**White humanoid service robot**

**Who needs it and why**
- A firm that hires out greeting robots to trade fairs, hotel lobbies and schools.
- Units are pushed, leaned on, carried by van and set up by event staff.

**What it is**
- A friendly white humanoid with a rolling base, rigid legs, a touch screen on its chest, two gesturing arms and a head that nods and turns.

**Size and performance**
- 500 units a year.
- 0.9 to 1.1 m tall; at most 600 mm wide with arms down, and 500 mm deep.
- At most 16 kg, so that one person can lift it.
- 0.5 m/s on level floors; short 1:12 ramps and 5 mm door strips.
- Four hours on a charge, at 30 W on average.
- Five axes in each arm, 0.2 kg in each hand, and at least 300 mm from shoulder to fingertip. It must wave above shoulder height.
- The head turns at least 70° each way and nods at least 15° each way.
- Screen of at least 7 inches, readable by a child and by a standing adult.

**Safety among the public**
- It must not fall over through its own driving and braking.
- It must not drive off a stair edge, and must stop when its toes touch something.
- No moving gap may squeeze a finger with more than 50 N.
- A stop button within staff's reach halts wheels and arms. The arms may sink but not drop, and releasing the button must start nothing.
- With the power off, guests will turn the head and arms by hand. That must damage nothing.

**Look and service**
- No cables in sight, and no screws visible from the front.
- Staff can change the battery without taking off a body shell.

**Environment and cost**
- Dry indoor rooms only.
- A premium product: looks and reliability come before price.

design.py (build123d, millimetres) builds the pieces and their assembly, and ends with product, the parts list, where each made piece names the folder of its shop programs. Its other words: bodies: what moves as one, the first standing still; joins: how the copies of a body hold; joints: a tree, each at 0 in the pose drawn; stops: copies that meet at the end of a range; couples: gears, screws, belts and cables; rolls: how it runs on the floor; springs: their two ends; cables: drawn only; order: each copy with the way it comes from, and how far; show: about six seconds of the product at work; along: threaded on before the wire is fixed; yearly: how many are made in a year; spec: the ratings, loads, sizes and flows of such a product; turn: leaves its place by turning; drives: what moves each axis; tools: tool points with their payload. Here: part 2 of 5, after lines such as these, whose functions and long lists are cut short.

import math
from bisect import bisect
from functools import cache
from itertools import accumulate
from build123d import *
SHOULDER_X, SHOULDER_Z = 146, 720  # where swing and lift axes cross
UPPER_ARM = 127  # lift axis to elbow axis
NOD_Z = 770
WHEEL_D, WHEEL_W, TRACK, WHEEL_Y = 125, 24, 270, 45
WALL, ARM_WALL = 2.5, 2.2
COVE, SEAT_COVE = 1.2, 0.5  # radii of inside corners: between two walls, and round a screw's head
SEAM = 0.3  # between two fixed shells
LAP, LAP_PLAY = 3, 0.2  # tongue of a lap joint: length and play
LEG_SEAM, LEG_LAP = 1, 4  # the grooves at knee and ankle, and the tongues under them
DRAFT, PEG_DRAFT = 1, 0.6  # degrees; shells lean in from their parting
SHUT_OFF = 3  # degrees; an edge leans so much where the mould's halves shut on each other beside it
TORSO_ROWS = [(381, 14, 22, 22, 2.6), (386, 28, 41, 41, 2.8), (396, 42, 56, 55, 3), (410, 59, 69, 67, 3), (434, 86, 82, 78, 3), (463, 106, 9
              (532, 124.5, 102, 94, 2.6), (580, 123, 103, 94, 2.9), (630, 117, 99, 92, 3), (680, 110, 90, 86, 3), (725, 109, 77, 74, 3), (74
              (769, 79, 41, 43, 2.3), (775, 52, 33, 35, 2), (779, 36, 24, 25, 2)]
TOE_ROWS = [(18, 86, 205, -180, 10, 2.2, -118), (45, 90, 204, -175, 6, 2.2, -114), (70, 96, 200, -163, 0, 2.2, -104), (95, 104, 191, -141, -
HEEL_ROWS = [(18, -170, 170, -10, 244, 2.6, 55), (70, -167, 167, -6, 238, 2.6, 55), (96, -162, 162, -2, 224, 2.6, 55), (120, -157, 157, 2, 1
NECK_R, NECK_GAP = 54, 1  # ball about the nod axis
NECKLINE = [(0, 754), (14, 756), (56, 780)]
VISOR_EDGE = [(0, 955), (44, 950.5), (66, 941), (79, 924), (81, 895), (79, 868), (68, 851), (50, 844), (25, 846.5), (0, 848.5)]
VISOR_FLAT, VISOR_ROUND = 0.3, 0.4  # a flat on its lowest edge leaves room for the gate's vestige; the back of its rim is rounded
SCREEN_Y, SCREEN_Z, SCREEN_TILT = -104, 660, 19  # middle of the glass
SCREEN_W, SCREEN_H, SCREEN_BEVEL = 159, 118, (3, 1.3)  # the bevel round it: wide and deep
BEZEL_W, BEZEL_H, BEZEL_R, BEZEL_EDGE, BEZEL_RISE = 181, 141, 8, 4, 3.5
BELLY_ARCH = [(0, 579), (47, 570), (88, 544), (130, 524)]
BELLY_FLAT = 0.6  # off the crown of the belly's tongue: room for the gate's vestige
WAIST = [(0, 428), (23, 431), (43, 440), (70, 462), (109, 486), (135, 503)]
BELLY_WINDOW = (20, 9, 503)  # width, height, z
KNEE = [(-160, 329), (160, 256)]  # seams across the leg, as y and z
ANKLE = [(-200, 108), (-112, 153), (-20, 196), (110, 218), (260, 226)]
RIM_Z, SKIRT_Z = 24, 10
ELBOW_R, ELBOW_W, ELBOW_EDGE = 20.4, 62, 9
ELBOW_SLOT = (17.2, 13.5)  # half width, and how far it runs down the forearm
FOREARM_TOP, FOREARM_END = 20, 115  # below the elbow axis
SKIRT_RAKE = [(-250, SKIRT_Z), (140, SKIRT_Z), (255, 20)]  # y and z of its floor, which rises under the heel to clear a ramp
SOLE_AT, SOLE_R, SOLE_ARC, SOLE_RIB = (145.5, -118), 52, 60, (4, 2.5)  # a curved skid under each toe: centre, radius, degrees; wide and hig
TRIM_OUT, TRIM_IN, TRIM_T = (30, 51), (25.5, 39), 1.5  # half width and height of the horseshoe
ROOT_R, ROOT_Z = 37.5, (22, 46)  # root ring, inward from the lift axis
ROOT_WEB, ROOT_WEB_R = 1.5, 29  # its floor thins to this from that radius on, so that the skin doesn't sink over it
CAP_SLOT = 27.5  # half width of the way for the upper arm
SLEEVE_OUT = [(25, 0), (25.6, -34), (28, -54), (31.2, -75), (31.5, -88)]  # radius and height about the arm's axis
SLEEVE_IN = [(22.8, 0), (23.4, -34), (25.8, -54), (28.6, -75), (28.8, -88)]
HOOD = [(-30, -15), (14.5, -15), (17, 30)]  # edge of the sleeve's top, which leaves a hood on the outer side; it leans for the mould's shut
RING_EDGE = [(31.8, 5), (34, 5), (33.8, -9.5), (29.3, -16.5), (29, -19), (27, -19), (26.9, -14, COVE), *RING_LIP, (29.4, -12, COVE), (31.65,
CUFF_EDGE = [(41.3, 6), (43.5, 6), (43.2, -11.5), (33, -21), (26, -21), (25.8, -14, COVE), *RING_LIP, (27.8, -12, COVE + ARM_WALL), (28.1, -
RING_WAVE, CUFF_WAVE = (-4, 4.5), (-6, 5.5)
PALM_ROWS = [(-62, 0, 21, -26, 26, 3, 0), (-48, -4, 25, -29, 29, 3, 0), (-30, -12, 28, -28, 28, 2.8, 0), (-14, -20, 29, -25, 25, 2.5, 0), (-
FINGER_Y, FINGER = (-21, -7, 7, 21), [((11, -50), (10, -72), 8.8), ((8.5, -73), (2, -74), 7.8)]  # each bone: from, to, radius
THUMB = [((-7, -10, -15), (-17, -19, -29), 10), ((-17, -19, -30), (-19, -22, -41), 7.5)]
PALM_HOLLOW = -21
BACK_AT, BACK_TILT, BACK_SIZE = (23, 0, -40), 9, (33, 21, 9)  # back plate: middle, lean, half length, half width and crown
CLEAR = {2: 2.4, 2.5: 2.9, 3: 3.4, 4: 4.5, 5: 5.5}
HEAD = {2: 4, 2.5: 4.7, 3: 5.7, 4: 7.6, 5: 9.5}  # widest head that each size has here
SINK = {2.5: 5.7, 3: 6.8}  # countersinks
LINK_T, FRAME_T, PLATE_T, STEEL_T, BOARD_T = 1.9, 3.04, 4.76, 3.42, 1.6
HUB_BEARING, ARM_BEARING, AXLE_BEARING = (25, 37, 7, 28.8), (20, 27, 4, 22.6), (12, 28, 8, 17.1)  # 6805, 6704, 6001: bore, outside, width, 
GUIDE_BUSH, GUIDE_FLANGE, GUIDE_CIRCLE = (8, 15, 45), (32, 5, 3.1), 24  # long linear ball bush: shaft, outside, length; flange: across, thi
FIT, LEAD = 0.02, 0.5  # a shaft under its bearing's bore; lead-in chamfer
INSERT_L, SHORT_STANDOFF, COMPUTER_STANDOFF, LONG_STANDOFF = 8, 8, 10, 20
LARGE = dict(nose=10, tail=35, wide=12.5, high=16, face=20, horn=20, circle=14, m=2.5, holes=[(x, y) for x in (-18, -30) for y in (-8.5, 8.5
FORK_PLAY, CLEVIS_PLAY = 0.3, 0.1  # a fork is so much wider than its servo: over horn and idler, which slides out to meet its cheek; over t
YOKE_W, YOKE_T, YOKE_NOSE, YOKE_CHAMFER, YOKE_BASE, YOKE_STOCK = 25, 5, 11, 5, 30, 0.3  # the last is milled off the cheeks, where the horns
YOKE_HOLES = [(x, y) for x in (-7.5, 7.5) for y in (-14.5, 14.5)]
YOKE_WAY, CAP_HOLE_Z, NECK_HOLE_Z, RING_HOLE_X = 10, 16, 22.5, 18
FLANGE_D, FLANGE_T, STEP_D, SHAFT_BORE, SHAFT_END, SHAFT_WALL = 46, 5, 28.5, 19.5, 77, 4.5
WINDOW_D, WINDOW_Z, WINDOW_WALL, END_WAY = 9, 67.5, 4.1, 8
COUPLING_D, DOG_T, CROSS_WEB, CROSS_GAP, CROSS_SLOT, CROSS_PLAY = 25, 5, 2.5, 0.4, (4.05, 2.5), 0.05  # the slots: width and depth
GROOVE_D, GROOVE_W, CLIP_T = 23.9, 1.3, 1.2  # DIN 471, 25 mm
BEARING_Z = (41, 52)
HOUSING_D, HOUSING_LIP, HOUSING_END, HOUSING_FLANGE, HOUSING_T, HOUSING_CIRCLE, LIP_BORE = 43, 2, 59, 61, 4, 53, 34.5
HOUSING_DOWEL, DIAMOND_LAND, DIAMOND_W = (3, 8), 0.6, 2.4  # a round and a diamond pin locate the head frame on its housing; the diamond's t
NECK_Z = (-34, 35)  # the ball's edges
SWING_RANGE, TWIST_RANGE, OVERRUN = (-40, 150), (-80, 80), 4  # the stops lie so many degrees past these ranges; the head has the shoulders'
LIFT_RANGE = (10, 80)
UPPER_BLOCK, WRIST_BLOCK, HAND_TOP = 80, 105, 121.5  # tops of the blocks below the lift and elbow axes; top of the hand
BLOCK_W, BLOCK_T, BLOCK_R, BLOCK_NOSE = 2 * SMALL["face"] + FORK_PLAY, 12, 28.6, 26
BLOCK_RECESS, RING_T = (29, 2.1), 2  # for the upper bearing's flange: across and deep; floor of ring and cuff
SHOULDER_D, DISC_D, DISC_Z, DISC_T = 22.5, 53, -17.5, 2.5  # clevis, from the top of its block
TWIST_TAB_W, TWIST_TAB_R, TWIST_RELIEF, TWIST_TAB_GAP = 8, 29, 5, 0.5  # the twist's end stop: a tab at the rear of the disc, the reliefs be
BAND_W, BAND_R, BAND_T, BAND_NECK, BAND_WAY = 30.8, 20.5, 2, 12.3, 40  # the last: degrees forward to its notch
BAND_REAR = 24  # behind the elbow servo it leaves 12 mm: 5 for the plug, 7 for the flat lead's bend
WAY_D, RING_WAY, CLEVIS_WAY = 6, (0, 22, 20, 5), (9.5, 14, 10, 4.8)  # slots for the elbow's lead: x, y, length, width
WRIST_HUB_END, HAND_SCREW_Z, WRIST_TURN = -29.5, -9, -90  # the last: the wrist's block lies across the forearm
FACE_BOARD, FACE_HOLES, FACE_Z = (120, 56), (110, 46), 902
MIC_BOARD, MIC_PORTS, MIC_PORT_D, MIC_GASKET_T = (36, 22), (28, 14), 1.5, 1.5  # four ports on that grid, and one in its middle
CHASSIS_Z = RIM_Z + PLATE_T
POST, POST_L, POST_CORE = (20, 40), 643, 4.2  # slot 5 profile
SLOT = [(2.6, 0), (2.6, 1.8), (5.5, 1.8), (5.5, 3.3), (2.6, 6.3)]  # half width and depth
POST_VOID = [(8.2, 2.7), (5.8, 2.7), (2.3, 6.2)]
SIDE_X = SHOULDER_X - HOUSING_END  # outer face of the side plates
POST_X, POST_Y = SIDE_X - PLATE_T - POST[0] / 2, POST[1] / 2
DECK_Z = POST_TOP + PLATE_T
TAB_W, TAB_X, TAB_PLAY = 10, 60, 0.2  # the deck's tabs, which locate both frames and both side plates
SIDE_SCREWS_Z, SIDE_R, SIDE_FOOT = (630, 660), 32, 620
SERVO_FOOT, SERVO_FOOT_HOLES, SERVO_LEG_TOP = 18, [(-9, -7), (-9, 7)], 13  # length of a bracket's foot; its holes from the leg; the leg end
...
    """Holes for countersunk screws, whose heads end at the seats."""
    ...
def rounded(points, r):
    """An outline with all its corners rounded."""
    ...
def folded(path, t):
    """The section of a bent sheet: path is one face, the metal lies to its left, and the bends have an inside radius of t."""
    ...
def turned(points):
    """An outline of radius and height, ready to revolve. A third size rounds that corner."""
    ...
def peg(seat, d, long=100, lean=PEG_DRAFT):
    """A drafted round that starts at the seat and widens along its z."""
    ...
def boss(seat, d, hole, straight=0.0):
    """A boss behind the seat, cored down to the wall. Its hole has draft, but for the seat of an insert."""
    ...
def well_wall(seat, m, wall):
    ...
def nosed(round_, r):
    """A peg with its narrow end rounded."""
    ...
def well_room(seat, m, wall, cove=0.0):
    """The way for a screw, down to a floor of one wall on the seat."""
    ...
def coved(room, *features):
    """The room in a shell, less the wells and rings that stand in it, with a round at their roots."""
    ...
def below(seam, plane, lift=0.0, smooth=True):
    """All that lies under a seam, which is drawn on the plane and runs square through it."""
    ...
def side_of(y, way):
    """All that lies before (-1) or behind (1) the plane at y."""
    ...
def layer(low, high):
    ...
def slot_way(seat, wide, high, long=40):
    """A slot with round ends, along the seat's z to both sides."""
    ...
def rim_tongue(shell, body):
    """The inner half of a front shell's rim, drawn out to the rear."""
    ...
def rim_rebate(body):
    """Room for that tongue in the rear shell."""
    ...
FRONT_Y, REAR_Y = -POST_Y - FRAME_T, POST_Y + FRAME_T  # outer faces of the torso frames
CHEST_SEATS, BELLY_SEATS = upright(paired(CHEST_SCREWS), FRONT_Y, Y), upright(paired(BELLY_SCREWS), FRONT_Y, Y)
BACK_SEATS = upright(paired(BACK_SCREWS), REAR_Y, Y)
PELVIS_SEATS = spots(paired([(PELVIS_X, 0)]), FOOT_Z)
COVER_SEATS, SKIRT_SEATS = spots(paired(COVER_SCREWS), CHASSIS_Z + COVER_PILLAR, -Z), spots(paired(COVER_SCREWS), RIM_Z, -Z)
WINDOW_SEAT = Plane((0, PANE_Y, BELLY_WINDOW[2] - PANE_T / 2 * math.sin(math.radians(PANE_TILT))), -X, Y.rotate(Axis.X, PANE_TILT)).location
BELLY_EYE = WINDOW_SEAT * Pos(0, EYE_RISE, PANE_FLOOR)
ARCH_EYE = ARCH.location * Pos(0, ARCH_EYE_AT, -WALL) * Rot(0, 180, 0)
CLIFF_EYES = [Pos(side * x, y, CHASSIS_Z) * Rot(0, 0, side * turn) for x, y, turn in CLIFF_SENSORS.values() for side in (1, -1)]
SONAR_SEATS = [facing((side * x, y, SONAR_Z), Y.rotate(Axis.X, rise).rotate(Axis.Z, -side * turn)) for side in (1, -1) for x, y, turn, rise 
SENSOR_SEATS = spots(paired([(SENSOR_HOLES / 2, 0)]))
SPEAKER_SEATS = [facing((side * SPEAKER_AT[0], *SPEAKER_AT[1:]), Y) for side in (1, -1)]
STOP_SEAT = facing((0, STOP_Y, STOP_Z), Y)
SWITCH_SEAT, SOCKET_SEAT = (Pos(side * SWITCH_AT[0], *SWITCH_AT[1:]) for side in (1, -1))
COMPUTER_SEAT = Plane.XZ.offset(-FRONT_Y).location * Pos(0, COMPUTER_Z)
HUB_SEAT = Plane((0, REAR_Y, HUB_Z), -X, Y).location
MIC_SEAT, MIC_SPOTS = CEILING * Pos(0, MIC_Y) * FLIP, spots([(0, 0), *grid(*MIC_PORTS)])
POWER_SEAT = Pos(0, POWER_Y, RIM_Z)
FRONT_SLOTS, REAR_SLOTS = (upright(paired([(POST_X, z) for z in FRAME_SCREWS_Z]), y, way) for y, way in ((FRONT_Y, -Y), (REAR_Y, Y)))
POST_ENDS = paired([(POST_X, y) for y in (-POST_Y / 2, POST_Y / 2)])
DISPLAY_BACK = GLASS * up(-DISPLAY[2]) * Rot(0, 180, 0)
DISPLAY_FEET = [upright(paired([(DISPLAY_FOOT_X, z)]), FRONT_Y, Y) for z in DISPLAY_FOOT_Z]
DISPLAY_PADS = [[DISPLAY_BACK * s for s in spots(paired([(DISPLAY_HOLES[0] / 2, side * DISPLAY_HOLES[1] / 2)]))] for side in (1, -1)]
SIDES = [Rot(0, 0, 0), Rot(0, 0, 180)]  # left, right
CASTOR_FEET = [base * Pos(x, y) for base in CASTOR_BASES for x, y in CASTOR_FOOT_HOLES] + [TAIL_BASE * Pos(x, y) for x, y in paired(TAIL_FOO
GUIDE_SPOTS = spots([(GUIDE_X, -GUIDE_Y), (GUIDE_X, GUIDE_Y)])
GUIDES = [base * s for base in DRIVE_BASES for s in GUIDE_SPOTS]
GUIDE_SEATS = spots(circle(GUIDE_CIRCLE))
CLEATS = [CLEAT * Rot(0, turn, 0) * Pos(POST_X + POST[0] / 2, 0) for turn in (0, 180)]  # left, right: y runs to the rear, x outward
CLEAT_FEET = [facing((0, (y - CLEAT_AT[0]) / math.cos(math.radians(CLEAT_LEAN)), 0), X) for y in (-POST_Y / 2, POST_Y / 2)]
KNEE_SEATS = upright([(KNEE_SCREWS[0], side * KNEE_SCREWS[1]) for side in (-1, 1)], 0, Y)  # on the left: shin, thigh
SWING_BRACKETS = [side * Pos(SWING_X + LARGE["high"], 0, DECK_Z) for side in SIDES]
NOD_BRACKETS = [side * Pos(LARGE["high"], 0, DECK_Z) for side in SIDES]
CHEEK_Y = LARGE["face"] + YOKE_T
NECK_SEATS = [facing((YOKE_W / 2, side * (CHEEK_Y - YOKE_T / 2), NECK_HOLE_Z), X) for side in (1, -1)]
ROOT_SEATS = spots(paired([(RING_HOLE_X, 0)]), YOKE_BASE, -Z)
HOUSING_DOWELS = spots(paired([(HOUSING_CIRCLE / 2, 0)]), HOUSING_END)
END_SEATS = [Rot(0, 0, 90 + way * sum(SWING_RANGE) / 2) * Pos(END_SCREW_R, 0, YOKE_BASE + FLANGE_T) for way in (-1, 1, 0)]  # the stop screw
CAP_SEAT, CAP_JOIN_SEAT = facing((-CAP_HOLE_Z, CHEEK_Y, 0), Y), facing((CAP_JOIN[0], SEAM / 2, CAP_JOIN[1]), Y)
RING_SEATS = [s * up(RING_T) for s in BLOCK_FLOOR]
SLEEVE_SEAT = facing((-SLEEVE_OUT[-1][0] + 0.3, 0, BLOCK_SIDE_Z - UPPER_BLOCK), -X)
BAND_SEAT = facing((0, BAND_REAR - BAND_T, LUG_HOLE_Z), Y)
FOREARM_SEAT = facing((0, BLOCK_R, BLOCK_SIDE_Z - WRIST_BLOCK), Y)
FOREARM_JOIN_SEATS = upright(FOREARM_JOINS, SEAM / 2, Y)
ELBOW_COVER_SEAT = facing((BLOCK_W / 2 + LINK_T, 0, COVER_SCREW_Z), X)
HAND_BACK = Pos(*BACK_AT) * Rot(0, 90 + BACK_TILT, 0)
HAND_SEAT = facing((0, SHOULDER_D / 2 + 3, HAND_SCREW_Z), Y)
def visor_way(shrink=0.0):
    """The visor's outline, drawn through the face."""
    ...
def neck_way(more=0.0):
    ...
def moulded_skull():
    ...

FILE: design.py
def make_rear_head_shell():
    with BuildPart() as shell:
        add(moulded_skull())
        drilled([MIC_SEAT * s for s in MIC_SPOTS], MIC_PORT_D)  # a port for each microphone
    return shell.part


def make_microphone_gasket():
    """Seals each microphone to its own port, and keeps the gears' noise from the board."""
    with BuildPart() as gasket:
        with BuildSketch():
            RectangleRounded(*MIC_BOARD, 2)
        extrude(amount=MIC_GASKET_T)
        drilled(MIC_SPOTS, 2 * MIC_PORT_D)
    return gasket.part


def make_visor():
    with BuildPart() as visor:
        add(head_body() & visor_way())
        add(head_body(LIP) - visor_way(LAP + LAP_PLAY), mode=Mode.SUBTRACT)  # its rim lies in the rebate
        add(head_body(WALL), mode=Mode.SUBTRACT)
        fillet(visor.edges().sort_by(SortBy.LENGTH)[-1], VISOR_ROUND)
        split(bisect_by=Plane.XY.offset(min(z for _, z in VISOR_EDGE) + VISOR_FLAT))
    return visor.part


def make_neck_half():
    with BuildPart() as half:
        add(ball_body())
        for z, way in zip(NECK_Z, (1, -1)):
            split(bisect_by=Plane((0, 0, z), z_dir=way * Z.rotate(Axis.Y, -way * PEG_DRAFT)))
        add(ball_body(ARM_WALL).cut(*(well_wall(s, 2.5, ARM_WALL) for s in NECK_SEATS)), mode=Mode.SUBTRACT)
        add([well_room(s, 2.5, ARM_WALL) for s in NECK_SEATS], mode=Mode.SUBTRACT)
        split(bisect_by=Plane.YZ.offset(LAP_PLAY / 2))
    return half.part


# ================================================================ Torso shells
def shoulder_ways(more=0.0):
    return [Solid.make_cylinder(ROOT_R + 0.7 + more, 40, Plane((side * SIDE_X, 0, SHOULDER_Z), Z - Y, side * X)) for side in (1, -1)]


def arch_seam(lift=0.0):
    return below(across(BELLY_ARCH), Plane.XZ, lift)


def waist_seam(lift=0.0, way=0):
    """For the shell before (-1) or behind (1) the parting, the seam rises away from it, for draft."""
    return below(across(WAIST), Plane.XZ, lift).rotate(Axis((0, 0, WAIST[0][1]), X), way * PEG_DRAFT)


def neckline(lift=0.0):
    edge = across(NECKLINE)
    return Solid.make_box(edge[-1][0] * 2 - 2, 2 * NECK_R, NECK_R, Plane((1 - edge[-1][0], -2 * NECK_R, NECKLINE[0][1] - 5))) - below(edge, Plane.XZ, lift)


def insert_boss(seat, m):
    return boss(seat, 2 * m + 1, m + 1, INSERT_L + 0.5)


def make_chest():
    with BuildPart() as chest:
        add((chest_body() & side_of(-SEAM / 2, -1)) - arch_seam(SEAM))
        add(chest_body(WALL).cut(*(insert_boss(s, 4) for s in CHEST_SEATS)), mode=Mode.SUBTRACT)
        add(trunk_body(LIP) & arch_seam(LAP + SEAM), mode=Mode.SUBTRACT)  # rebate for the belly's tongue
        add([neck_way(), neckline(), *shoulder_ways()], mode=Mode.SUBTRACT)
        with BuildSketch(SCREEN):
            RectangleRounded(SCREEN_W, SCREEN_H, 1.5)
        extrude(amount=2 * BEZEL_RISE, dir=-Y, mode=Mode.SUBTRACT)
        with BuildSketch(SCREEN.offset(BEZEL_RISE)):
            RectangleRounded(SCREEN_W + 2 * SCREEN_BEVEL[0], SCREEN_H + 2 * SCREEN_BEVEL[0], 1.5 + SCREEN_BEVEL[0])
        with BuildSketch(SCREEN.offset(BEZEL_RISE - 1.4 * SCREEN_BEVEL[1])):
            RectangleRounded(SCREEN_W - 0.8 * SCREEN_BEVEL[0], SCREEN_H - 0.8 * SCREEN_BEVEL[0], 1.5 - 0.4 * SCREEN_BEVEL[0])
        loft(ruled=True, mode=Mode.SUBTRACT)
        add(rim_tongue(chest.part, trunk_body))
    return chest.part


def pane_way(size, deep, rise=0.0):
    """A drafted slot along the mould's pull, which ends so deep under the pane's face and parallel to it"""
    with BuildPart() as way:
        with BuildSketch(Plane.XZ.offset(-PANE_Y - BELLY_WINDOW[1])):
            with Locations((0, BELLY_WINDOW[2] + rise)):
                SlotOverall(*size)
        extrude(amount=BELLY_WINDOW[0], taper=-1)
        split(bisect_by=Plane(WINDOW_SEAT * up(deep)), keep=Keep.BOTTOM)
    return way.part


def eye_way():
    return pane_way(EYE_WAY, PANE_FLOOR + 1, (BELLY_EYE * up(-EYE[2] / 2)).position.Z - BELLY_WINDOW[2])


def make_belly():
    with BuildPart() as belly:
        add((trunk_body() & side_of(-SEAM / 2, -1) & arch_seam(LAP)) - waist_seam(0, -1))
        add(layer(WAIST[0][1], SHOULDER_Z) - arch_seam() - trunk_body(TONGUE), mode=Mode.SUBTRACT)  # leaves the tongue
        split(bisect_by=Plane.XY.offset(BELLY_ARCH[0][1] + LAP - BELLY_FLAT), keep=Keep.BOTTOM)
        add(trunk_body(WALL).cut(*(insert_boss(s, 4) for s in BELLY_SEATS), pane_way(PANE_PAD, PANE_FLOOR)), mode=Mode.SUBTRACT)
        add([pane_way(BELLY_WINDOW[:2], PANE_T), eye_way()], mode=Mode.SUBTRACT)
        add(rim_tongue(belly.part, trunk_body))
    return belly.part


def make_belly_window():
    with BuildPart() as window:
        with BuildSketch():
            SlotOverall(*PANE)
        extrude(amount=PANE_T)
    return window.part


def panel_wall(seat, d):
    """The wall of a sunk panel for a switch or socket."""
    return peg(seat * up(-PANEL_T), d + 2 * WALL, 60, DRAFT)


def panel_room(seat, d, hole):
    return nosed(peg(seat, d, 60, DRAFT), COVE).fuse(Solid.make_cylinder(hole / 2, PANEL_T, Plane(seat * FLIP)))


def speaker_ring(seat):
    d, high = SPEAKER
    return peg(seat * up(-high + 1), d + 3).cut(peg(seat * up(-high), d - 2.5, lean=-PEG_DRAFT), Solid.make_cylinder(d / 2 + LAP_PLAY, high, Plane(seat * FLIP)))


def speaker_slots():
    return [slot_way(s * Pos(x, 0, 12) * Rot(0, 0, 90), long, 2, 30) for s in SPEAKER_SEATS for x, long in ((-12, 18), (-6, 28), (0, 30), (6, 28), (12, 18))]


def vent_slots():
    """Air comes in above the pelvis and leaves under the neck."""
    return [slot_way(Plane.XZ.offset(-STOP_Y).location * Pos(0, z), *VENT, 44) for z in VENT_Z]


def make_back():
    with BuildPart() as back:
        add((trunk_body() & side_of(SEAM / 2, 1)) - waist_seam())
        inside = [*(well_wall(s, 3, WALL) for s in BACK_SEATS), *map(speaker_ring, SPEAKER_SEATS), panel_wall(STOP_SEAT, STOP_WELL)]
        add(coved(trunk_body(WALL), *inside), mode=Mode.SUBTRACT)
        add([neck_way(), *shoulder_ways()], mode=Mode.SUBTRACT)
        add(rim_rebate(trunk_body), mode=Mode.SUBTRACT)
        add([*(well_room(s, 3, WALL, SEAT_COVE) for s in BACK_SEATS), panel_room(STOP_SEAT, STOP_WELL, 16.2), *speaker_slots(), *vent_slots()], mode=Mode.SUBTRACT)  # 16 mm stop button
    return back.part


def post_ways():
    with BuildPart() as ways:
        with BuildSketch(Plane.XY.offset(TORSO_ROWS[0][0])):
            with Locations(*paired([(POST_WAY[0], 0)])):
                RectangleRounded(*POST_WAY[1:], 6)
        extrude(amount=90, taper=PEG_DRAFT)
    return ways.part


def make_pelvis():
    with BuildPart() as pelvis:
        add(trunk_body(PELVIS_INSET) & waist_seam(PELVIS_LAP))
        add(trunk_body(PELVIS_INSET + WALL).cut(*(insert_boss(s, 4) for s in PELVIS_SEATS)), mode=Mode.SUBTRACT)
        add(post_ways(), mode=Mode.SUBTRACT)
        add([peg(s, 3.8, 9.5) for s in spots(grid(*THIGH_PEGS[:2]), THIGH_PEGS[2])])  # they keep the thighs from sliding outward
    return pelvis.part


# ================================================================ Legs and base shells
def knee_seam(lift=0.0):
    return below(KNEE, Plane.YZ, lift)


def ankle_seam(lift=0.0):
    return below(ANKLE, Plane.YZ, lift)


def mirrored(shape, plane):
    with BuildPart() as other:
        add(shape)
        mirror(about=plane, mode=Mode.REPLACE)
    return other.part


@cache
def moulded_thigh():
    with BuildPart() as thigh:
        add(leg_body() - knee_seam(LEG_SEAM))
        add(leg_body(LIP) & knee_seam(LEG_LAP), mode=Mode.SUBTRACT)  # rebate for the shin's tongue
        add(leg_body(WALL), mode=Mode.SUBTRACT)
        add(trunk_body(PELVIS_INSET - PELVIS_GAP), mode=Mode.SUBTRACT)  # room for the pelvis
    return thigh.part


def make_left_thigh():
    with BuildPart() as thigh:
        add(moulded_thigh())
        drilled([CLEATS[0] * KNEE_SEATS[1]], KNEE_HOLE_D)
    return thigh.part


def make_right_thigh():
    return mirrored(make_left_thigh(), Plane.YZ)


@cache
def moulded_shin():
    with BuildPart() as shin:
        add((leg_body() & knee_seam(LEG_LAP)) - ankle_seam(LEG_SEAM))
        add(layer(RIM_Z, FOOT_Z) - knee_seam() - leg_body(TONGUE), mode=Mode.SUBTRACT)  # leaves the tongue
        add(leg_body(LIP) & ankle_seam(LEG_LAP), mode=Mode.SUBTRACT)
        add(leg_body(WALL), mode=Mode.SUBTRACT)
    return shin.part


def make_left_shin():
    with BuildPart() as shin:
        add(moulded_shin())
        drilled([CLEATS[0] * KNEE_SEATS[0]], KNEE_HOLE_D)
    return shin.part


def make_right_shin():
    return mirrored(make_left_shin(), Plane.YZ)


def arch_window(more=0.0, long=10):
    """Behind the trim"""
    return slot_way(Pos((ARCH_EYE * up(-WALL / 2)).position) * Plane.XZ.location * up(long / 2 - 5), ARCH_WINDOW[0] + more, ARCH_WINDOW[1] + more, long)


def heel_way(more=0.0):
    """All that the heel cover takes of the base."""
    (y0, z0), (y1, z1) = HEEL_SEAM
    with BuildPart() as way:
        with BuildSketch(Plane.YZ):
            Polygon((y0 - more, z0), (FAR, z0), (FAR, z1 + more), (y1 - more, z1 + more), align=None)
        extrude(amount=FAR, both=True)
    return way.part


def make_base_cover():
    with BuildPart() as cover:
        add(base_body() & (ankle_seam(LEG_LAP) & layer(RIM_Z, FOOT_Z)))
        tongues = leg_body(TONGUE), leg_body(TONGUE).mirror(Plane.YZ)
        add((layer(TOE_ROWS[-1][0], FOOT_Z) - ankle_seam() - side_of(ANKLE[-1][0], 1) - side_of(ANKLE[0][0], -1)).cut(*tongues), mode=Mode.SUBTRACT)
        add(base_body(WALL).cut(*(insert_boss(s, 5) for s in COVER_SEATS[:-2])), mode=Mode.SUBTRACT)
        add([heel_way(SEAM), arch_window()], mode=Mode.SUBTRACT)
    return cover.part


def moulded_heel():
    heel, shoulder = flowing(HEEL_ROWS, count=16), HEEL_ROWS[3][0]
    with BuildPart() as cover:
        add(base_body() & (heel_way() & layer(RIM_Z, FOOT_Z)))
        rim = cover.faces().sort_by(Axis.Z)[-1]
        collar = [face for face in cover.faces().filter_by(GeomType.PLANE, reverse=True) if set(face.edges()) & set(rim.edges())]
        fillet([edge for face in collar for edge in face.edges() if (edge @ 0.5).Z > shoulder and heel.distance_to(edge @ 0.5) < SEAM], COVE)  # where it rises into the legs and the saddle
        room = coved(base_body(WALL), panel_wall(SWITCH_SEAT, SWITCH_WELL), panel_wall(SOCKET_SEAT, SOCKET_WELL))
        add(room.cut(*(insert_boss(s, 5) for s in COVER_SEATS[-2:])), mode=Mode.SUBTRACT)
        add([panel_room(SWITCH_SEAT, SWITCH_WELL, 23), panel_room(SOCKET_SEAT, SOCKET_WELL, 12.2)], mode=Mode.SUBTRACT)  # 23 mm rocker, M12 socket
    return cover.part


def make_heel_cover():  # comes off to the rear and bares the wheel drives and the tail castor
    with BuildPart() as cover:
        add(moulded_heel())
        drilled(SONAR_SEATS, SONAR_HOLE, 2 * WALL)
    return cover.part


def make_arch_trim():
    with BuildPart() as trim:
        with BuildSketch():
            Ellipse(*TRIM_OUT)
            Ellipse(*TRIM_IN, mode=Mode.SUBTRACT)
            split(bisect_by=Plane.XZ, keep=Keep.BOTTOM)
        extrude(amount=TRIM_T)
    return trim.part


def skirt_room():
    """The skirt's inside, with a round where the rising floor meets the rim."""
    heel, rest = skirt_body(WALL).split(Plane((0, SKIRT_RAKE[1][0] + 2 * WALL, 0), z_dir=Y), Keep.BOTH)
    floor = heel.faces().filter_by(GeomType.PLANE).sort_by(Axis.Z)[0]
    return rest.fuse(heel.fillet(COVE, floor.edges().filter_by(GeomType.BSPLINE)))


def make_skirt():
    with BuildPart() as skirt:
        add(skirt_body() & layer(0, RIM_Z))
        add(coved(skirt_room(), *(well_wall(s, 5, WALL) for s in SKIRT_SEATS)), mode=Mode.SUBTRACT)
        add([well_room(s, 5, WALL, SEAT_COVE) for s in SKIRT_SEATS], mode=Mode.SUBTRACT)
        with BuildSketch(Plane.XY.offset(SKIRT_Z)):
            with Locations(*paired([SOLE_AT])):
                SlotArc(Edge.make_circle(SOLE_R, start_angle=270 - SOLE_ARC / 2, end_angle=270 + SOLE_ARC / 2), SOLE_RIB[0])
        extrude(amount=-SOLE_RIB[1], taper=15)
        with BuildSketch(Plane.XY.offset(SKIRT_Z)):  # openings in the floor
            with Locations(*paired([CASTOR_AT])):
                Circle(CASTOR_BAY - 3)
            with Locations((0, TAIL_Y)):
                Circle(CASTOR_BAY)
            with Locations((0, TAIL_Y - CASTOR_BAY)):
                Rectangle(CASTOR_BAY, CASTOR_BAY / 2)
            with Locations(*paired([(TRACK / 2, WHEEL_Y)])):
                RectangleRounded(WHEEL_W + 6, 98, 4)
            with Locations((0, BATTERY_Y)):
                RectangleRounded(TRAY_L + 4, BATTERY[1] + 4, 4)
            with Locations(*paired([(x, y) for x, y, _ in CLIFF_SENSORS.values()])):
                Circle(CLIFF_WAY / 2)
        extrude(amount=RIM_Z - SKIRT_Z, both=True, mode=Mode.SUBTRACT)
        with Locations(*((side * TOE_ROWS[0][2], BUMPER_WAY[0], RIM_Z) for side in (1, -1))):  # notches for the contact strips' leads
            Box(2 * WHEEL_W, BUMPER_WAY[1], 2 * BUMPER_WAY[1], mode=Mode.SUBTRACT)
    return skirt.part


# ================================================================ Arm shells
def make_root_ring():
    (low, high), floor, r = ROOT_Z, YOKE_BASE - WALL, ROOT_R
    with BuildPart() as ring:
        revolve(turned([(r, low), (r - 0.3, high), (r - 2.2, high), (r - 2.4, YOKE_BASE, COVE), (0, YOKE_BASE), (0, floor), (ROOT_WEB_R, floor), (r - 2.3, YOKE_BASE - ROOT_WEB, COVE), (r - 2.2, low)]))
        Box(YOKE_W + 0.4, 2 * CHEEK_Y + 0.4, 2 * high, mode=Mode.SUBTRACT)
        drilled(ROOT_SEATS, CLEAR[3])
    return ring.part


def cap_slot(more=0.0):
    """The room that the upper arm sweeps as it lifts."""
    r, (first, last) = CAP_SLOT + more, LIFT_RANGE
    with BuildPart() as slot:
        with BuildSketch(Plane(Rot(0, -first, 0) * Plane.YZ.location)):
            with Locations((0, -45)):
                Rectangle(2 * r, 60)
        revolve(axis=Axis((0, 0, 0), -Y), revolution_arc=last - first)
        with Locations(*(Rot(0, -angle, 0) * up(-45) for angle in LIFT_RANGE)):
            Cylinder(r - 0.05, 59)
        with Locations((-r, 0, -r - more)):
            Box(r, r - 3.5 + 2 * more, r + 2 * more)
    return slot.part


def cap_ribs(way):
    """Two ribs that hold a cheek of the yoke between them."""
    with BuildPart() as ribs:
        with BuildSketch(Plane((-CAP_HOLE_Z + 1, way * (CHEEK_Y - 3), 0), X, way * Y)):
            with GridLocations(0, YOKE_W + 1.6, 1, 2):
                Rectangle(10, 1.3)
        extrude(amount=25, taper=-PEG_DRAFT)
    return ribs.part

def cap_half(way, inside):
    with BuildPart() as half:
        add(cap_body() & side_of(SEAM / 2, way))
        add(cap_body(ARM_WALL).cut(cap_ribs(way), *inside), mode=Mode.SUBTRACT)
        split(bisect_by=Plane((SEAM - ROOT_Z[0], 0, 0), z_dir=X.rotate(Axis.Z, -way * PEG_DRAFT)))
        add(cap_slot(), mode=Mode.SUBTRACT)
    return half.part


@cache
def make_left_front_cap():
    with BuildPart() as cap:
        add(cap_half(-1, [boss(CAP_JOIN_SEAT, 6.5, 2.5), boss(facing((-CAP_HOLE_Z, -CHEEK_Y, 0), Y), 6.5, 3.5)]))
    return cap.part


@cache
def make_left_rear_cap():
    with BuildPart() as cap:
        add(cap_half(1, [well_wall(CAP_SEAT, 2.5, ARM_WALL), well_wall(CAP_JOIN_SEAT, 3, ARM_WALL)]))
        add([well_room(CAP_SEAT, 2.5, ARM_WALL), well_room(CAP_JOIN_SEAT, 3, ARM_WALL)], mode=Mode.SUBTRACT)
    return cap.part


def make_right_front_cap():
    return mirrored(make_left_front_cap(), Plane.YZ)


def make_right_rear_cap():
    return mirrored(make_left_rear_cap(), Plane.YZ)


def sleeve_body(rows):
    r, end = rows[0][0], rows[-1][1]
    with BuildPart() as body:
        with BuildSketch(Plane.XZ):
            with BuildLine():
                RadiusArc((0, r), rows[0], r)
                Line(*rows[:2])
                Spline(*rows[1:-1], tangents=[(0.018, -1), (0.1, -1)])
                Polyline(*rows[-2:], (0, end), (0, r))
            make_face()
        revolve()
    return body.part


def hood_way(more=0.0):
    with BuildPart() as way:
        with BuildSketch(Plane.XZ):
            Polygon(*((x + more, z - more) for x, z in [*HOOD, (HOOD[0][0], HOOD[-1][1])]), align=None)
        extrude(amount=FAR, both=True)
    return way.part


def moulded_sleeve():
    with BuildPart() as sleeve:
        add(sleeve_body(SLEEVE_OUT))
        add([sleeve_body(SLEEVE_IN), hood_way()], mode=Mode.SUBTRACT)
    return sleeve.part


def make_upper_arm_sleeve():
    with BuildPart() as sleeve:
        add(moulded_sleeve())
        with Locations(SLEEVE_SEAT):
            Cylinder(SINK[3] / 2, 1, align=LOW, mode=Mode.SUBTRACT)
        countersunk([SLEEVE_SEAT], 3, 5)  # under the elbow ring
    return sleeve.part


def wave(edge, heights, lift=0.0):
    """All under the upper edge of a ring, which dips at the front and the rear."""
    r, (middle, side) = edge[1][0] + 0.5, heights
    return below(across([(0, middle), (0.6 * r, 0.8 * middle + 0.2 * side), (r, side)]), Plane.XZ, lift)


def make_elbow_ring():
    flank = [tuple(Vector(TWIST_TAB_W / 2, y).rotate(Axis.Z, TWIST_RANGE[0] - OVERRUN))[:2] for y in (0, DISC_D)]
    with BuildPart() as ring:
        revolve(turned(RING_EDGE))
        add(wave(RING_EDGE, RING_WAVE), mode=Mode.INTERSECT)
        countersunk([side * s for side in SIDES for s in RING_SEATS], 2.5, RING_T)  # three for each arm
        add(slot_way(Pos(*RING_WAY[:2], -BLOCK_T), *RING_WAY[2:], 3 * RING_T), mode=Mode.SUBTRACT)
        with BuildSketch(Plane.XY.offset(DISC_Z + TWIST_TAB_GAP)):  # the clevis' tab runs in this notch and stops at its ends
            Polygon(*across([*flank, (DISC_D, DISC_D)]), align=None)
        extrude(amount=DISC_T, dir=-Z, mode=Mode.SUBTRACT)
    return ring.part


def make_cuff():
    with BuildPart() as cuff:
        revolve(turned(CUFF_EDGE))
        add(wave(CUFF_EDGE, CUFF_WAVE), mode=Mode.INTERSECT)
        countersunk([Rot(0, 0, -90) * s for s in RING_SEATS], 2.5, RING_T)
    return cuff.part


def band_body(inset, wide, lean):
    """The band's outer or inner form, drafted both ways from its middle."""
    sections = []
    for x, less in ((-wide / 2, inset + lean), (0, inset), (wide / 2, inset + lean)):
        r, rear, neck, top = BAND_R - less, BAND_REAR - less, BAND_NECK - less, UPPER_ARM - UPPER_BLOCK + DISC_Z - DISC_T - SEAM + less
        throat = (-neck, math.sqrt(r * r - neck * neck))
        with BuildSketch(Plane.YZ.offset(x)) as outline:
            with BuildLine():
                ThreePointArc(throat, (-r, 0), (0, -r))
                RadiusArc((0, -r), (rear, rear - r), -rear)
                Polyline((rear, rear - r), (rear, top), (-neck, top), throat)
            make_face()
        sections.append(outline.sketch.face().outer_wire())
    return Solid.make_loft(sections, ruled=True)


def moulded_band():
    with BuildPart() as band:
        add(band_body(0, BAND_W, 0.18))
        add(band_body(BAND_T, BAND_W + 2, -0.19), mode=Mode.SUBTRACT)
        with Locations(Rot(-BAND_WAY, 0, 0) * Pos(BAND_W / 2, 0, -BAND_R)):
            Box(2 * WAY_D, WAY_D, 4 * BAND_T, mode=Mode.SUBTRACT)  # way for the wrist's cable
    return band.part


def make_elbow_band():
    with BuildPart() as band:
        add(moulded_band())
        drilled([up(UPPER_ARM - UPPER_BLOCK) * BAND_SEAT], CLEAR[2.5], 3)
    return band.part


def elbow_slot(more=0.0):
    half, low = (size + more for size in ELBOW_SLOT)
    with BuildPart() as slot:
        with BuildSketch(Plane.XZ):
            Polygon(*across([(0, -low - half * math.tan(math.radians(SHUT_OFF))), (half, -low), (half, 2 * ELBOW_R)]), align=None)
        extrude(amount=FAR, both=True)
    return slot.part


def make_elbow_cover():
    with BuildPart() as cover:
        add(elbow_body())
        split(bisect_by=Plane((0, 0, SEAM - FOREARM_TOP), z_dir=Z.rotate(Axis.Y, -PEG_DRAFT)))
        add(elbow_body(ARM_WALL).cut(well_wall(ELBOW_COVER_SEAT, 2, BAND_T)), mode=Mode.SUBTRACT)
        add(well_room(ELBOW_COVER_SEAT, 2, BAND_T), mode=Mode.SUBTRACT)
        add(elbow_slot(), mode=Mode.SUBTRACT)
        split(bisect_by=Plane.YZ.offset(LAP_PLAY / 2))
    return cover.part


def forearm_half(way, inside):
    with BuildPart() as half:
        add(forearm_body() & (side_of(SEAM / 2, way) & layer(-FOREARM_END, -FOREARM_TOP)))
        add(forearm_body(ARM_WALL).cut(*inside), mode=Mode.SUBTRACT)
    return half.part


def make_forearm_front():
    with BuildPart() as front:
        add(forearm_half(-1, [boss(s, 6.5, 2.5) for s in FOREARM_JOIN_SEATS]))
    return front.part


def make_forearm_rear():
    seats = [FOREARM_SEAT, *FOREARM_JOIN_SEATS]
    with BuildPart() as rear:
        add(forearm_half(1, [well_wall(s, 3, ARM_WALL) for s in seats]))
        add([well_room(s, 3, ARM_WALL) for s in seats], mode=Mode.SUBTRACT)
    return rear.part


def bone(start, end, r):
    """A finger's bone: a round with two round ends."""
    long = (Vector(end) - Vector(start)).length
    with BuildPart() as round_:
        with BuildSketch(Plane.XZ):
            with Locations((0, long / 2)):
                SlotCenterToCenter(long, 2 * r, rotation=90)
            split(bisect_by=Plane.YZ)
        revolve()
    return round_.part.moved(facing(start, Vector(end) - Vector(start)))


@cache
def make_left_hand():
    long, wide, _ = BACK_SIZE
    with BuildPart() as hand:
        add(flowing(PALM_ROWS, count=12))
        for y in FINGER_Y:
            for (x0, z0), (x1, z1), r in FINGER:
                add(bone((x0, y, z0), (x1, y, z1), r))
        for start, end, r in THUMB:
            add(bone(start, end, r))
        split(bisect_by=Plane(HAND_BACK), keep=Keep.BOTTOM)
        with BuildSketch(Plane(HAND_BACK)):  # seat of the back plate
            Ellipse(long, wide)
        extrude(amount=-6)
        with BuildSketch(Plane(HAND_BACK)):
            Ellipse(long - 3.5, wide - 3)
        extrude(amount=1)
        add(flowing(PALM_ROWS, 3.5, count=12) & layer(-FAR, PALM_HOLLOW) & HAND_BACK * layer(-FAR, -3), mode=Mode.SUBTRACT)
        with BuildSketch(Plane(HAND_BACK).offset(1)):
            Ellipse(long / 2, wide / 2)
        extrude(amount=-6, mode=Mode.SUBTRACT)
        Hole(SHOULDER_D / 2 + LAP_PLAY, WRIST_BLOCK - WRIST_HUB_END - HAND_TOP + 3)
        add(peg(HAND_SEAT, HEAD[3] + 1), mode=Mode.SUBTRACT)  # well for the screw and its plug
        drilled([HAND_SEAT], CLEAR[3], 5)
    return hand.part


def make_right_hand():
    return mirrored(make_left_hand(), Plane.YZ)


def dome(inset=0.0):
    long, wide, crown = BACK_SIZE
    rows = [(crown * h, -long * f, long * f, -wide * f, wide * f, 2, 0) for h, f in ((-0.5, 1.02), (0, 1), (0.45, 0.88), (0.8, 0.6), (1, 0.2))]
    return flowing(rows, inset, count=12)


def make_hand_back():
    with BuildPart() as plate:
        add(dome() & layer(0, FAR))
        add(dome(BAND_T), mode=Mode.SUBTRACT)
    return plate.part


# ================================================================ Base: chassis and drives
def flat(points, seats=(Location(),)):
    return [seat * Pos(x, y) for seat in seats for x, y in points]


def make_chassis():
    with BuildPart() as chassis:
        with BuildSketch(Plane.XY.offset(RIM_Z)):
            add(rounded(across(CHASSIS_EDGE), 4))
            with Locations(*paired([CASTOR_AT])):
                Circle(CASTOR_BAY, mode=Mode.SUBTRACT)
            with Locations((0, POWER_Y)):
                RectangleRounded(*(size + 2 * POWER_ROOM for size in POWER_BOARD), 5, mode=Mode.SUBTRACT)
        extrude(amount=PLATE_T)
        top = up(CHASSIS_Z)
        drilled([*spots(POST_ENDS, CHASSIS_Z), *SKIRT_SEATS, *(top * s for s in GUIDES)], CLEAR[5])
        drilled(CLIFF_EYES, SENSOR_EYE)
        drilled([*spots(paired(TRAY_SCREWS), CHASSIS_Z), *(top * s for s in CASTOR_FEET), *flat(grid(*POWER_TRAY_HOLES), [POWER_SEAT])], 4)
        drilled([eye * s for eye in CLIFF_EYES for s in SENSOR_SEATS], 2)
    return chassis.part


def motor_seats():
    """Over the lower three of the gear motor's six M3 holes; the gearbox hangs under its shaft."""
    holes = (Vector(0, 0, -GEARBOX_CIRCLE / 2).rotate(Axis.X, angle) for angle in (-60, 0, 60))
    return [facing(hole + (MOTOR_X + MOTOR_SEAT, 0, AXLE_Z - GEARBOX_OFFSET), X) for hole in holes]


def retainer_seats():
    return [facing((AXLE_BLOCK_X[1], y, AXLE_Z), X) for y in (-RETAINER_Y, RETAINER_Y)]


def make_axle_block():
    """The motor's pilot and the bearings' seat are bored in line, so that its shaft runs true in the axle."""
    (shoulder, outer), (foot, top) = AXLE_BLOCK_X, AXLE_BLOCK_Z
    with BuildPart() as block:
        with Locations(((MOTOR_X + outer) / 2, 0, foot)):
            Box(outer - MOTOR_X, AXLE_BLOCK_W, top - foot, align=LOW)
        chamfer(block.edges().filter_by(Axis.X).group_by(Axis.Z)[0], AXLE_BLOCK_CHAMFER)
        with Locations(facing((outer, 0, AXLE_Z), X)):
            Hole(AXLE_BEARING[1] / 2, outer - shoulder)  # H7 for two 6001 bearings
            Hole(AXLE_ROOM / 2, outer - MOTOR_X - MOTOR_WALL)
            Hole(MOTOR_BOSS[0] / 2)  # H7 for the gear motor's boss
        mouths = block.edges().filter_by(GeomType.CIRCLE).group_by(Axis.X)
        chamfer(mouths[0] + mouths[-1], LEAD)
        with Locations(*motor_seats()):
            Cylinder(HEAD[3] / 2 + 0.15, outer - MOTOR_X, align=LOW, mode=Mode.SUBTRACT)
        drilled(motor_seats(), CLEAR[3])
        with Locations((SET_SCREW_X, 0, AXLE_Z)):  # way for the set screw
            Cylinder(2.5, top, align=LOW, mode=Mode.SUBTRACT)
        tapped(retainer_seats(), 4, 9)
        tapped(spots(AXLE_BLOCK_HOLES, top), 4, 9)
    return block.part


def make_axle():
    (start, end), shoulder, head, r = AXLE_X, AXLE_BLOCK_X[0], AXLE_HEAD_D / 2, (AXLE_BEARING[0] - FIT) / 2
    with BuildPart() as axle:
        revolve(turned([(0, start), (head - LEAD, start), (head, start + LEAD), (head, shoulder), (r, shoulder), (r, end - LEAD), (r - LEAD, end), (0, end)]))
        with Locations(facing((0, 0, start), -Z)):
            Hole(MOTOR_SHAFT[0] / 2 + 0.01, AXLE_BORE_L)  # for the gear motor's shaft
        tapped([up(end)], 5, AXLE_THREAD)
        with Locations(facing((0, 0, SET_SCREW_X), -X)):
            Cylinder(2, head, align=LOW, mode=Mode.SUBTRACT)
        with Locations((AXLE_BEARING[0] / 2 - AXLE_FLAT, 0, AXLE_BLOCK_X[1] + 1)):  # the flat that drives the wheel
            Box(head, 2 * head, end, align=(Align.MAX, Align.CENTER, Align.MIN), mode=Mode.SUBTRACT)
    return axle.part


def sleeve(bore, outside, long):
    with BuildPart() as ring:
        Cylinder(outside / 2, long, align=LOW)
        Hole(bore / 2)
    return ring.part


def make_axle_spacer():
    return sleeve(AXLE_BEARING[0] + 0.2, 16, AXLE_BLOCK_X[1] - AXLE_BLOCK_X[0] - 2 * AXLE_BEARING[2])


def make_castor_bracket():
    with BuildPart() as bracket:
        with BuildSketch(Plane.XZ):
            add(folded([(-CASTOR_BRACKET_W / 2, CASTOR_H), (CASTOR_LEG, CASTOR_H), (CASTOR_LEG, CHASSIS_Z), (CASTOR_FOOT, CHASSIS_Z)], STEEL_T))
        extrude(amount=CASTOR_BRACKET_W / 2, both=True)
        fillet(bracket.edges().filter_by(Axis.Z).group_by(Axis.X)[0], 8)
        drilled(spots(grid(CASTOR_HOLES, CASTOR_HOLES), CASTOR_H), CLINCH[0])
        drilled(spots(CASTOR_FOOT_HOLES, CHASSIS_Z), CLEAR[4])
    return bracket.part


def make_tail_bracket():
    half = CASTOR_BRACKET_W / 2
    side = [(half, half), (CASTOR_LEG - 2 * STEEL_T, TAIL_LEG_W / 2), (CASTOR_FOOT, TAIL_LEG_W / 2)]
    with BuildPart() as bracket:
        with BuildSketch(Plane.XZ):
            add(folded(across([(CASTOR_LEG, CASTOR_H), (CASTOR_LEG, CHASSIS_Z), (CASTOR_FOOT, CHASSIS_Z)]), STEEL_T))
        extrude(amount=half, both=True)
        with BuildSketch():
            Polygon(*across(side + [(x, -y) for x, y in side[::-1]]), align=None)
        extrude(amount=2 * CASTOR_H, dir=Z, mode=Mode.INTERSECT)
        drilled(spots(grid(CASTOR_HOLES, CASTOR_HOLES), CASTOR_H), CLINCH[0])
        drilled(spots(paired(TAIL_FOOT_HOLES), CHASSIS_Z), CLEAR[4])
    return bracket.part


def make_drive_carrier():
    """Hangs the axle block between its two ball bushes."""
    with BuildPart() as carrier:
        with BuildSketch():
            with Locations((GUIDE_X, 0)):
                SlotCenterToCenter(2 * GUIDE_Y, CARRIER_W, rotation=90)
        extrude(amount=PLATE_T)
        drilled(spots(AXLE_BLOCK_HOLES), CLEAR[4])
        drilled(GUIDE_SPOTS, GUIDE_BUSH[1] + 0.6)  # the bushes settle on their posts before they are screwed down
        drilled([guide * s for guide in GUIDE_SPOTS for s in GUIDE_SEATS], 3)
    return carrier.part


def make_spring_cup():
    """Seats the spring's upper end. Its rim stops the drive before the coils close."""
    rim = WHEEL_RISE - SPRING_L
    with BuildPart() as cup:
        revolve(turned([(CLEAR[5] / 2, CUP_FLOOR), (CUP_D / 2 - LEAD, CUP_FLOOR), (CUP_D / 2, CUP_FLOOR - LEAD), (CUP_D / 2, rim), (CUP_BORE / 2, rim), (CUP_BORE / 2, 0), (CLEAR[5] / 2, 0)]))
    return cup.part


def make_drive_spring():
    return sleeve(SPRING_D - 2 * SPRING_WIRE, SPRING_D, SPRING_L)


def make_power_tray():
    """Drops out under the chassis with the power board and its three fuses, once the skirt is off."""
    with BuildPart() as tray:
        with BuildSketch():
            RectangleRounded(*POWER_TRAY, 6)
        extrude(amount=-FRAME_T)
        drilled(spots(grid(*POWER_TRAY_HOLES)), CLEAR[4])
        drilled(spots(grid(*POWER_HOLES)), 3)
    return tray.part


def make_battery_tray():
    with BuildPart() as tray:
        with BuildSketch():
            RectangleRounded(TRAY_L, BATTERY[1], 4)
            with Locations(*paired([(GUIDE_X + TRAY_NOTCH / 2, WHEEL_Y + GUIDE_Y - BATTERY_Y)])):
                SlotOverall(2 * TRAY_NOTCH, TRAY_NOTCH, mode=Mode.SUBTRACT)
        extrude(amount=-FRAME_T)
        drilled(spots(paired([(x, y - BATTERY_Y) for x, y in TRAY_SCREWS])), CLEAR[4])
        drilled(spots(paired([(STRAP_HOLE_X, 0)])), 3)
    return tray.part


def make_battery_strap():
    leg = BATTERY[0] / 2 + LINK_T
    with BuildPart() as strap:
        with BuildSketch(Plane.XZ):
            add(folded(across([(leg, BATTERY[2] + FOAM_GAP), (leg, 0), (STRAP_END, 0)]), LINK_T))
        extrude(amount=STRAP_W / 2, both=True)
        drilled(spots(paired([(STRAP_HOLE_X, 0)])), CLEAR[3])
    return strap.part


def make_battery_pad():
    with BuildPart() as pad:
        with BuildSketch():
            RectangleRounded(BATTERY_PAD_L, STRAP_W - 2, 3)
        extrude(amount=FOAM_T)
    return pad.part


def board(size, holes, d=3.2):
    with BuildPart() as bare:
        with BuildSketch():
            RectangleRounded(*size, 3)
        extrude(amount=BOARD_T)
        drilled(spots(grid(*holes)), d)
    return bare.part


def make_power_board():
    return board(POWER_BOARD, POWER_HOLES)


def make_hub_board():
    return board(HUB_BOARD, HUB_HOLES)


def make_face_board():
    return board(FACE_BOARD, FACE_HOLES)


# ================================================================ Torso frame
def post_section():
    wide, deep = POST
    mouths = [(Vector(side * wide / 2, y), -side * X) for side in (1, -1) for y in (-deep / 4, deep / 4)] + [(Vector(0, side * deep / 2), -side * Y) for side in (1, -1)]
    with BuildSketch() as profile:
        Rectangle(wide, deep)
        for at, way in mouths:
            Polygon(*(at + Z.cross(way) * u + way * v for u, v in across(SLOT[::-1])), align=None, mode=Mode.SUBTRACT)
        Polygon(*across(POST_VOID[::-1]), *((-x, -y) for x, y in across(POST_VOID[::-1])), align=None, mode=Mode.SUBTRACT)
        with Locations((0, deep / 4), (0, -deep / 4)):
            Circle(POST_CORE / 2, mode=Mode.SUBTRACT)
    return profile.sketch


def post_seats():
    cores = [(0, POST_Y / 2), (0, -POST_Y / 2)]
    return [*spots(cores, 0, -Z), *spots(cores, POST_L)]


def cleat_seats():
    """On the floors of a post's side slots."""
    return [Pos(-POST_X, 0, -CHASSIS_Z) * CLEATS[0] * s * up(-SLOT[-1][1]) for s in CLEAT_FEET]


def make_post():
    with BuildPart() as post:
        extrude(post_section(), POST_L)
        tapped(post_seats(), 5, 14)
        drilled(cleat_seats(), 4)
    return post.part


def make_knee_cleat():
    """Holds shin and thigh to the post"""
    (wide, high), (long, narrow) = CLEAT_PAD, CLEAT_LEG
    with BuildPart() as cleat:
        with BuildSketch():
            add(folded([(wide, 0), (0, 0), (0, -long)], LINK_T))
        extrude(amount=high / 2, both=True)
        with BuildSketch(Plane((0, 0, 0), Z, -X)):
            Polygon(*across([(high / 2, 0), (high / 2, -wide), (narrow / 2, -2 * wide), (narrow / 2, -long)]), align=None)
        extrude(amount=wide, both=True, mode=Mode.INTERSECT)
        drilled(CLEAT_FEET, CLEAR[4], 3)
        drilled(KNEE_SEATS, 4, 3)
    return cleat.part


def tab_slots(seats):
    with Locations(*seats):
        Box(TAB_W + TAB_PLAY, PLATE_T + TAB_PLAY, 4 * PLATE_T, mode=Mode.SUBTRACT)


def frame_slots(y):
    tab_slots([Plane.XZ.offset(-y).location * Pos(side * TAB_X, DECK_Z - PLATE_T / 2) for side in (1, -1)])


def windows(rows):
    with BuildSketch(Plane.XZ) as openings:
        for x, z, wide, high in rows:
            with Locations((x, z)):
                RectangleRounded(wide, high, 6)
    return openings.sketch


def make_front_frame():
    with BuildPart() as frame:
        with BuildSketch(Plane.YZ):
            add(folded([(FRONT_Y, NOD_Z), (FRONT_Y, FOOT_Z), (FOOT_Y, FOOT_Z)], FRAME_T))
        extrude(amount=SHOULDER_X, both=True)
        with BuildSketch(Plane.XZ):
            add(rounded(across(FRONT_EDGE[::-1]), 4))
        extrude(amount=FAR, both=True, mode=Mode.INTERSECT)
        extrude(windows(FRONT_WINDOWS), FAR, both=True, mode=Mode.SUBTRACT)
        frame_slots(FRONT_Y)
        drilled([*FRONT_SLOTS, *CHEST_SEATS, *BELLY_SEATS, *PELVIS_SEATS], CLEAR[4])
        drilled([s for pair in DISPLAY_FEET for s in pair], CLEAR[3])
        drilled(flat(grid(*COMPUTER_HOLES), [COMPUTER_SEAT]), 2.5)
    return frame.part


def make_rear_frame():
    with BuildPart() as frame:
        with BuildSketch(Plane.XZ.offset(-REAR_Y)):
            add(rounded(across(REAR_EDGE[::-1]), 4))
        extrude(amount=FRAME_T)
        extrude(windows(REAR_WINDOWS), FAR, both=True, mode=Mode.SUBTRACT)
        frame_slots(REAR_Y)
        drilled(REAR_SLOTS, CLEAR[4])
        drilled([*BACK_SEATS, *flat(grid(*HUB_HOLES), [HUB_SEAT])], 3)
    return frame.part


def display_bracket(k):
    """The upper (0) or lower (1) Z that holds the display off the front frame."""
    way, web, foot = (1, -1)[k], DISPLAY_WEB[k], DISPLAY_FOOT_Z[k]
    end = (DISPLAY_BACK * Pos(0, way * DISPLAY_PAD[1])).position
    knee = end.Y + (web - end.Z) * math.tan(math.radians(SCREEN_TILT))
    pad = Vector(0, 1).rotate(Axis.Z, -90 - SCREEN_TILT) * FRAME_T
    path = [(FRONT_Y, foot - way * 6), (FRONT_Y, web), (knee + FRAME_T / math.cos(math.radians(SCREEN_TILT)), web), Vector(end.Y, end.Z) + pad]
    with BuildPart() as bracket:
        with BuildSketch(Plane.YZ):
            add(folded(path[::way], FRAME_T))
        extrude(amount=DISPLAY_WEB_W / 2, both=True)
        with BuildSketch(Plane(DISPLAY_BACK)):  # the pad's ends stand out beside the web, where a driver reaches their screws
            with Locations((0, way * sum(DISPLAY_PAD) / 2)):
                RectangleRounded(DISPLAY_HOLES[0] + 14, DISPLAY_PAD[1] - DISPLAY_PAD[0], 3)
        extrude(amount=FRAME_T)
        drilled(DISPLAY_PADS[k], CLEAR[3], 4)
        drilled(DISPLAY_FEET[k], 3, 4)
    return bracket.part


def make_upper_display_bracket():
    return display_bracket(0)


def make_lower_display_bracket():
    return display_bracket(1)


def make_display_gasket():
    with BuildPart() as gasket:
        with BuildSketch():
            RectangleRounded(*DISPLAY[:2], 3)
            RectangleRounded(SCREEN_W + 2, SCREEN_H + 3, 1.5, mode=Mode.SUBTRACT)
        extrude(amount=FOAM_T)
    return gasket.part


def side_seats():
    return spots([(z - SHOULDER_Z, y) for z in SIDE_SCREWS_Z for y in (-POST_Y / 2, POST_Y / 2)], 0, -Z)


def make_side_plate():
    with BuildPart() as plate:
        with BuildSketch():
            Circle(SIDE_R)
            with Locations(((SIDE_FOOT - SHOULDER_Z) / 2, 0)):
                RectangleRounded(SHOULDER_Z - SIDE_FOOT, POST[1], 4)
        extrude(amount=PLATE_T)
        Hole(LIP_BORE / 2)
        drilled(spots(circle(HOUSING_CIRCLE)), 3)
        drilled([up(-HOUSING_END) * HOUSING_DOWELS[0]], CLEAR[HOUSING_DOWEL[0]])  # clocks the housing's lug
        drilled(side_seats(), CLEAR[4])
        tab_slots([Pos(DECK_Z - PLATE_T / 2 - SHOULDER_Z, 0) * Rot(0, 0, 90)])
    return plate.part


def make_deck():
    with BuildPart() as deck:
        with BuildSketch():
            RectangleRounded(2 * POST_X + POST[0] - 1, POST[1] - 1, 3)
            RectangleRounded(2 * SIDE_X, TAB_W, 1)  # the tabs' round corners lead them in
            with Locations(*paired([(TAB_X, 0)])):
                RectangleRounded(TAB_W, 2 * REAR_Y, 1)
        extrude(amount=-PLATE_T)
        drilled(spots(POST_ENDS), CLEAR[5])
        drilled([up(-DECK_Z) * s for s in flat(SERVO_FOOT_HOLES, SWING_BRACKETS + NOD_BRACKETS)], CLEAR[3])
    return deck.part


def bracket_servo(axis_z):
    """Where a large servo hangs on a bracket, horn toward +x."""
    return Plane((-LARGE["high"], 0, axis_z - DECK_Z), Z, X).location


def servo_bracket(axis_z):
    with BuildPart() as bracket:
        with BuildSketch(Plane.XZ):
            add(folded([(1 - SERVO_FOOT + FRAME_T, 0), (FRAME_T, 0), (FRAME_T, axis_z - DECK_Z - SERVO_LEG_TOP)], FRAME_T))
        extrude(amount=LARGE["wide"], both=True)
        drilled([bracket_servo(axis_z) * s for s in case_seats(LARGE)], CLEAR[2.5], 4)
        drilled(spots(SERVO_FOOT_HOLES), 3, 4)
    return bracket.part


def make_swing_bracket():
    return servo_bracket(SHOULDER_Z)


def make_nod_bracket():
    return servo_bracket(NOD_Z)


# ================================================================ Hub of shoulders and neck
def case_seats(servo, side=1):
    return spots(servo["holes"], side * servo["high"], side * Z)

def horn_seats(servo, side=1):
    return spots(circle(servo["circle"]), side * servo["face"], side * Z)


def yoke_section():
    inner = LARGE["face"] - YOKE_STOCK
    with BuildSketch() as channel:
        Polygon(*across([(CHEEK_Y, YOKE_BASE), (CHEEK_Y, -YOKE_NOSE), (inner, -YOKE_NOSE), (inner, YOKE_BASE - YOKE_T)]), align=None)
        fillet(channel.vertices().group_by(Axis.Y)[1], 1)
    return channel.sketch


def make_yoke():
    seat = LARGE["face"] + FORK_PLAY / 2
    with BuildPart() as yoke:
        with BuildSketch(Plane.YZ):
            add(yoke_section())
            Polygon(*across([(seat, YOKE_NOSE), (seat, LEAD - YOKE_NOSE), (seat + LEAD, -YOKE_NOSE)]), align=None, mode=Mode.SUBTRACT)
        extrude(amount=YOKE_W / 2, both=True)
        with BuildSketch(Plane.XZ):
            Polygon(*across([(YOKE_W / 2, YOKE_BASE), (YOKE_W / 2, YOKE_CHAMFER - YOKE_NOSE), (YOKE_W / 2 - YOKE_CHAMFER, -YOKE_NOSE)]), align=None)
        extrude(amount=CHEEK_Y, both=True, mode=Mode.INTERSECT)
        drilled(upright(circle(LARGE["circle"]), 0, Y), CLEAR[2.5], 2 * CHEEK_Y)
        drilled(upright([(0, CAP_HOLE_Z)], 0, Y), 2.5, 2 * CHEEK_Y)
        drilled(spots(YOKE_HOLES, YOKE_BASE), CLEAR[3])
        drilled([up(YOKE_BASE)], YOKE_WAY)
        tapped([side * s for side in SIDES for s in NECK_SEATS], 2.5, 6)
    return yoke.part


def shaft_outline():
    flange, step, r, top = FLANGE_D / 2, STEP_D / 2, (HUB_BEARING[0] - FIT) / 2, YOKE_BASE + FLANGE_T
    return [(flange, YOKE_BASE), (flange, top - LEAD), (flange - LEAD, top), (step, top), (step, BEARING_Z[0]), (r, BEARING_Z[0]), (r, SHAFT_END - LEAD), (r - LEAD, SHAFT_END)]


def make_hollow_shaft():
    floor = SHAFT_END - SHAFT_WALL
    with BuildPart() as shaft:
        revolve(turned([*shaft_outline(), (END_WAY / 2, SHAFT_END), (END_WAY / 2, floor), (SHAFT_BORE / 2, floor), (SHAFT_BORE / 2, YOKE_BASE)]))
        add(up(HOUSING_END) * sleeve(GROOVE_D, FLANGE_D, GROOVE_W), mode=Mode.SUBTRACT)
        drilled(spots(YOKE_HOLES + paired([(RING_HOLE_X, 0)]), YOKE_BASE) + END_SEATS, 3, FLANGE_T + 1)
        drilled(spots(circle(LARGE["circle"]), SHAFT_END), CLEAR[2.5], SHAFT_WALL + 1)
        drilled(upright([(0, WINDOW_Z)], 0, Y), WINDOW_D, FLANGE_D)
        with Locations(up(SHAFT_END)):  # for the coupling's cross
            Box(FLANGE_D, *CROSS_SLOT, align=HIGH, mode=Mode.SUBTRACT)
    return shaft.part


def make_swing_cross():
    """The coupling's floating disc: one tongue slides in the shaft, the other in the dog."""
    wide, high = CROSS_SLOT[0] - CROSS_PLAY, CROSS_WEB / 2 + CROSS_SLOT[1]
    with BuildPart() as cross:
        Box(COUPLING_D, COUPLING_D, CROSS_WEB)
        Box(COUPLING_D, wide, high, align=HIGH)
        Box(wide, COUPLING_D, high, align=LOW)
        Cylinder(COUPLING_D / 2, 2 * high, mode=Mode.INTERSECT)
    return cross.part


def dog_seats():
    return spots(circle(LARGE["circle"]), DOG_T)


def make_swing_dog():
    with BuildPart() as dog:
        Cylinder(COUPLING_D / 2, DOG_T, align=LOW)
        with Locations(up(DOG_T)):
            Box(CROSS_SLOT[0], FLANGE_D, CROSS_SLOT[1], align=HIGH, mode=Mode.SUBTRACT)
        countersunk(dog_seats(), 2.5, DOG_T)
    return dog.part
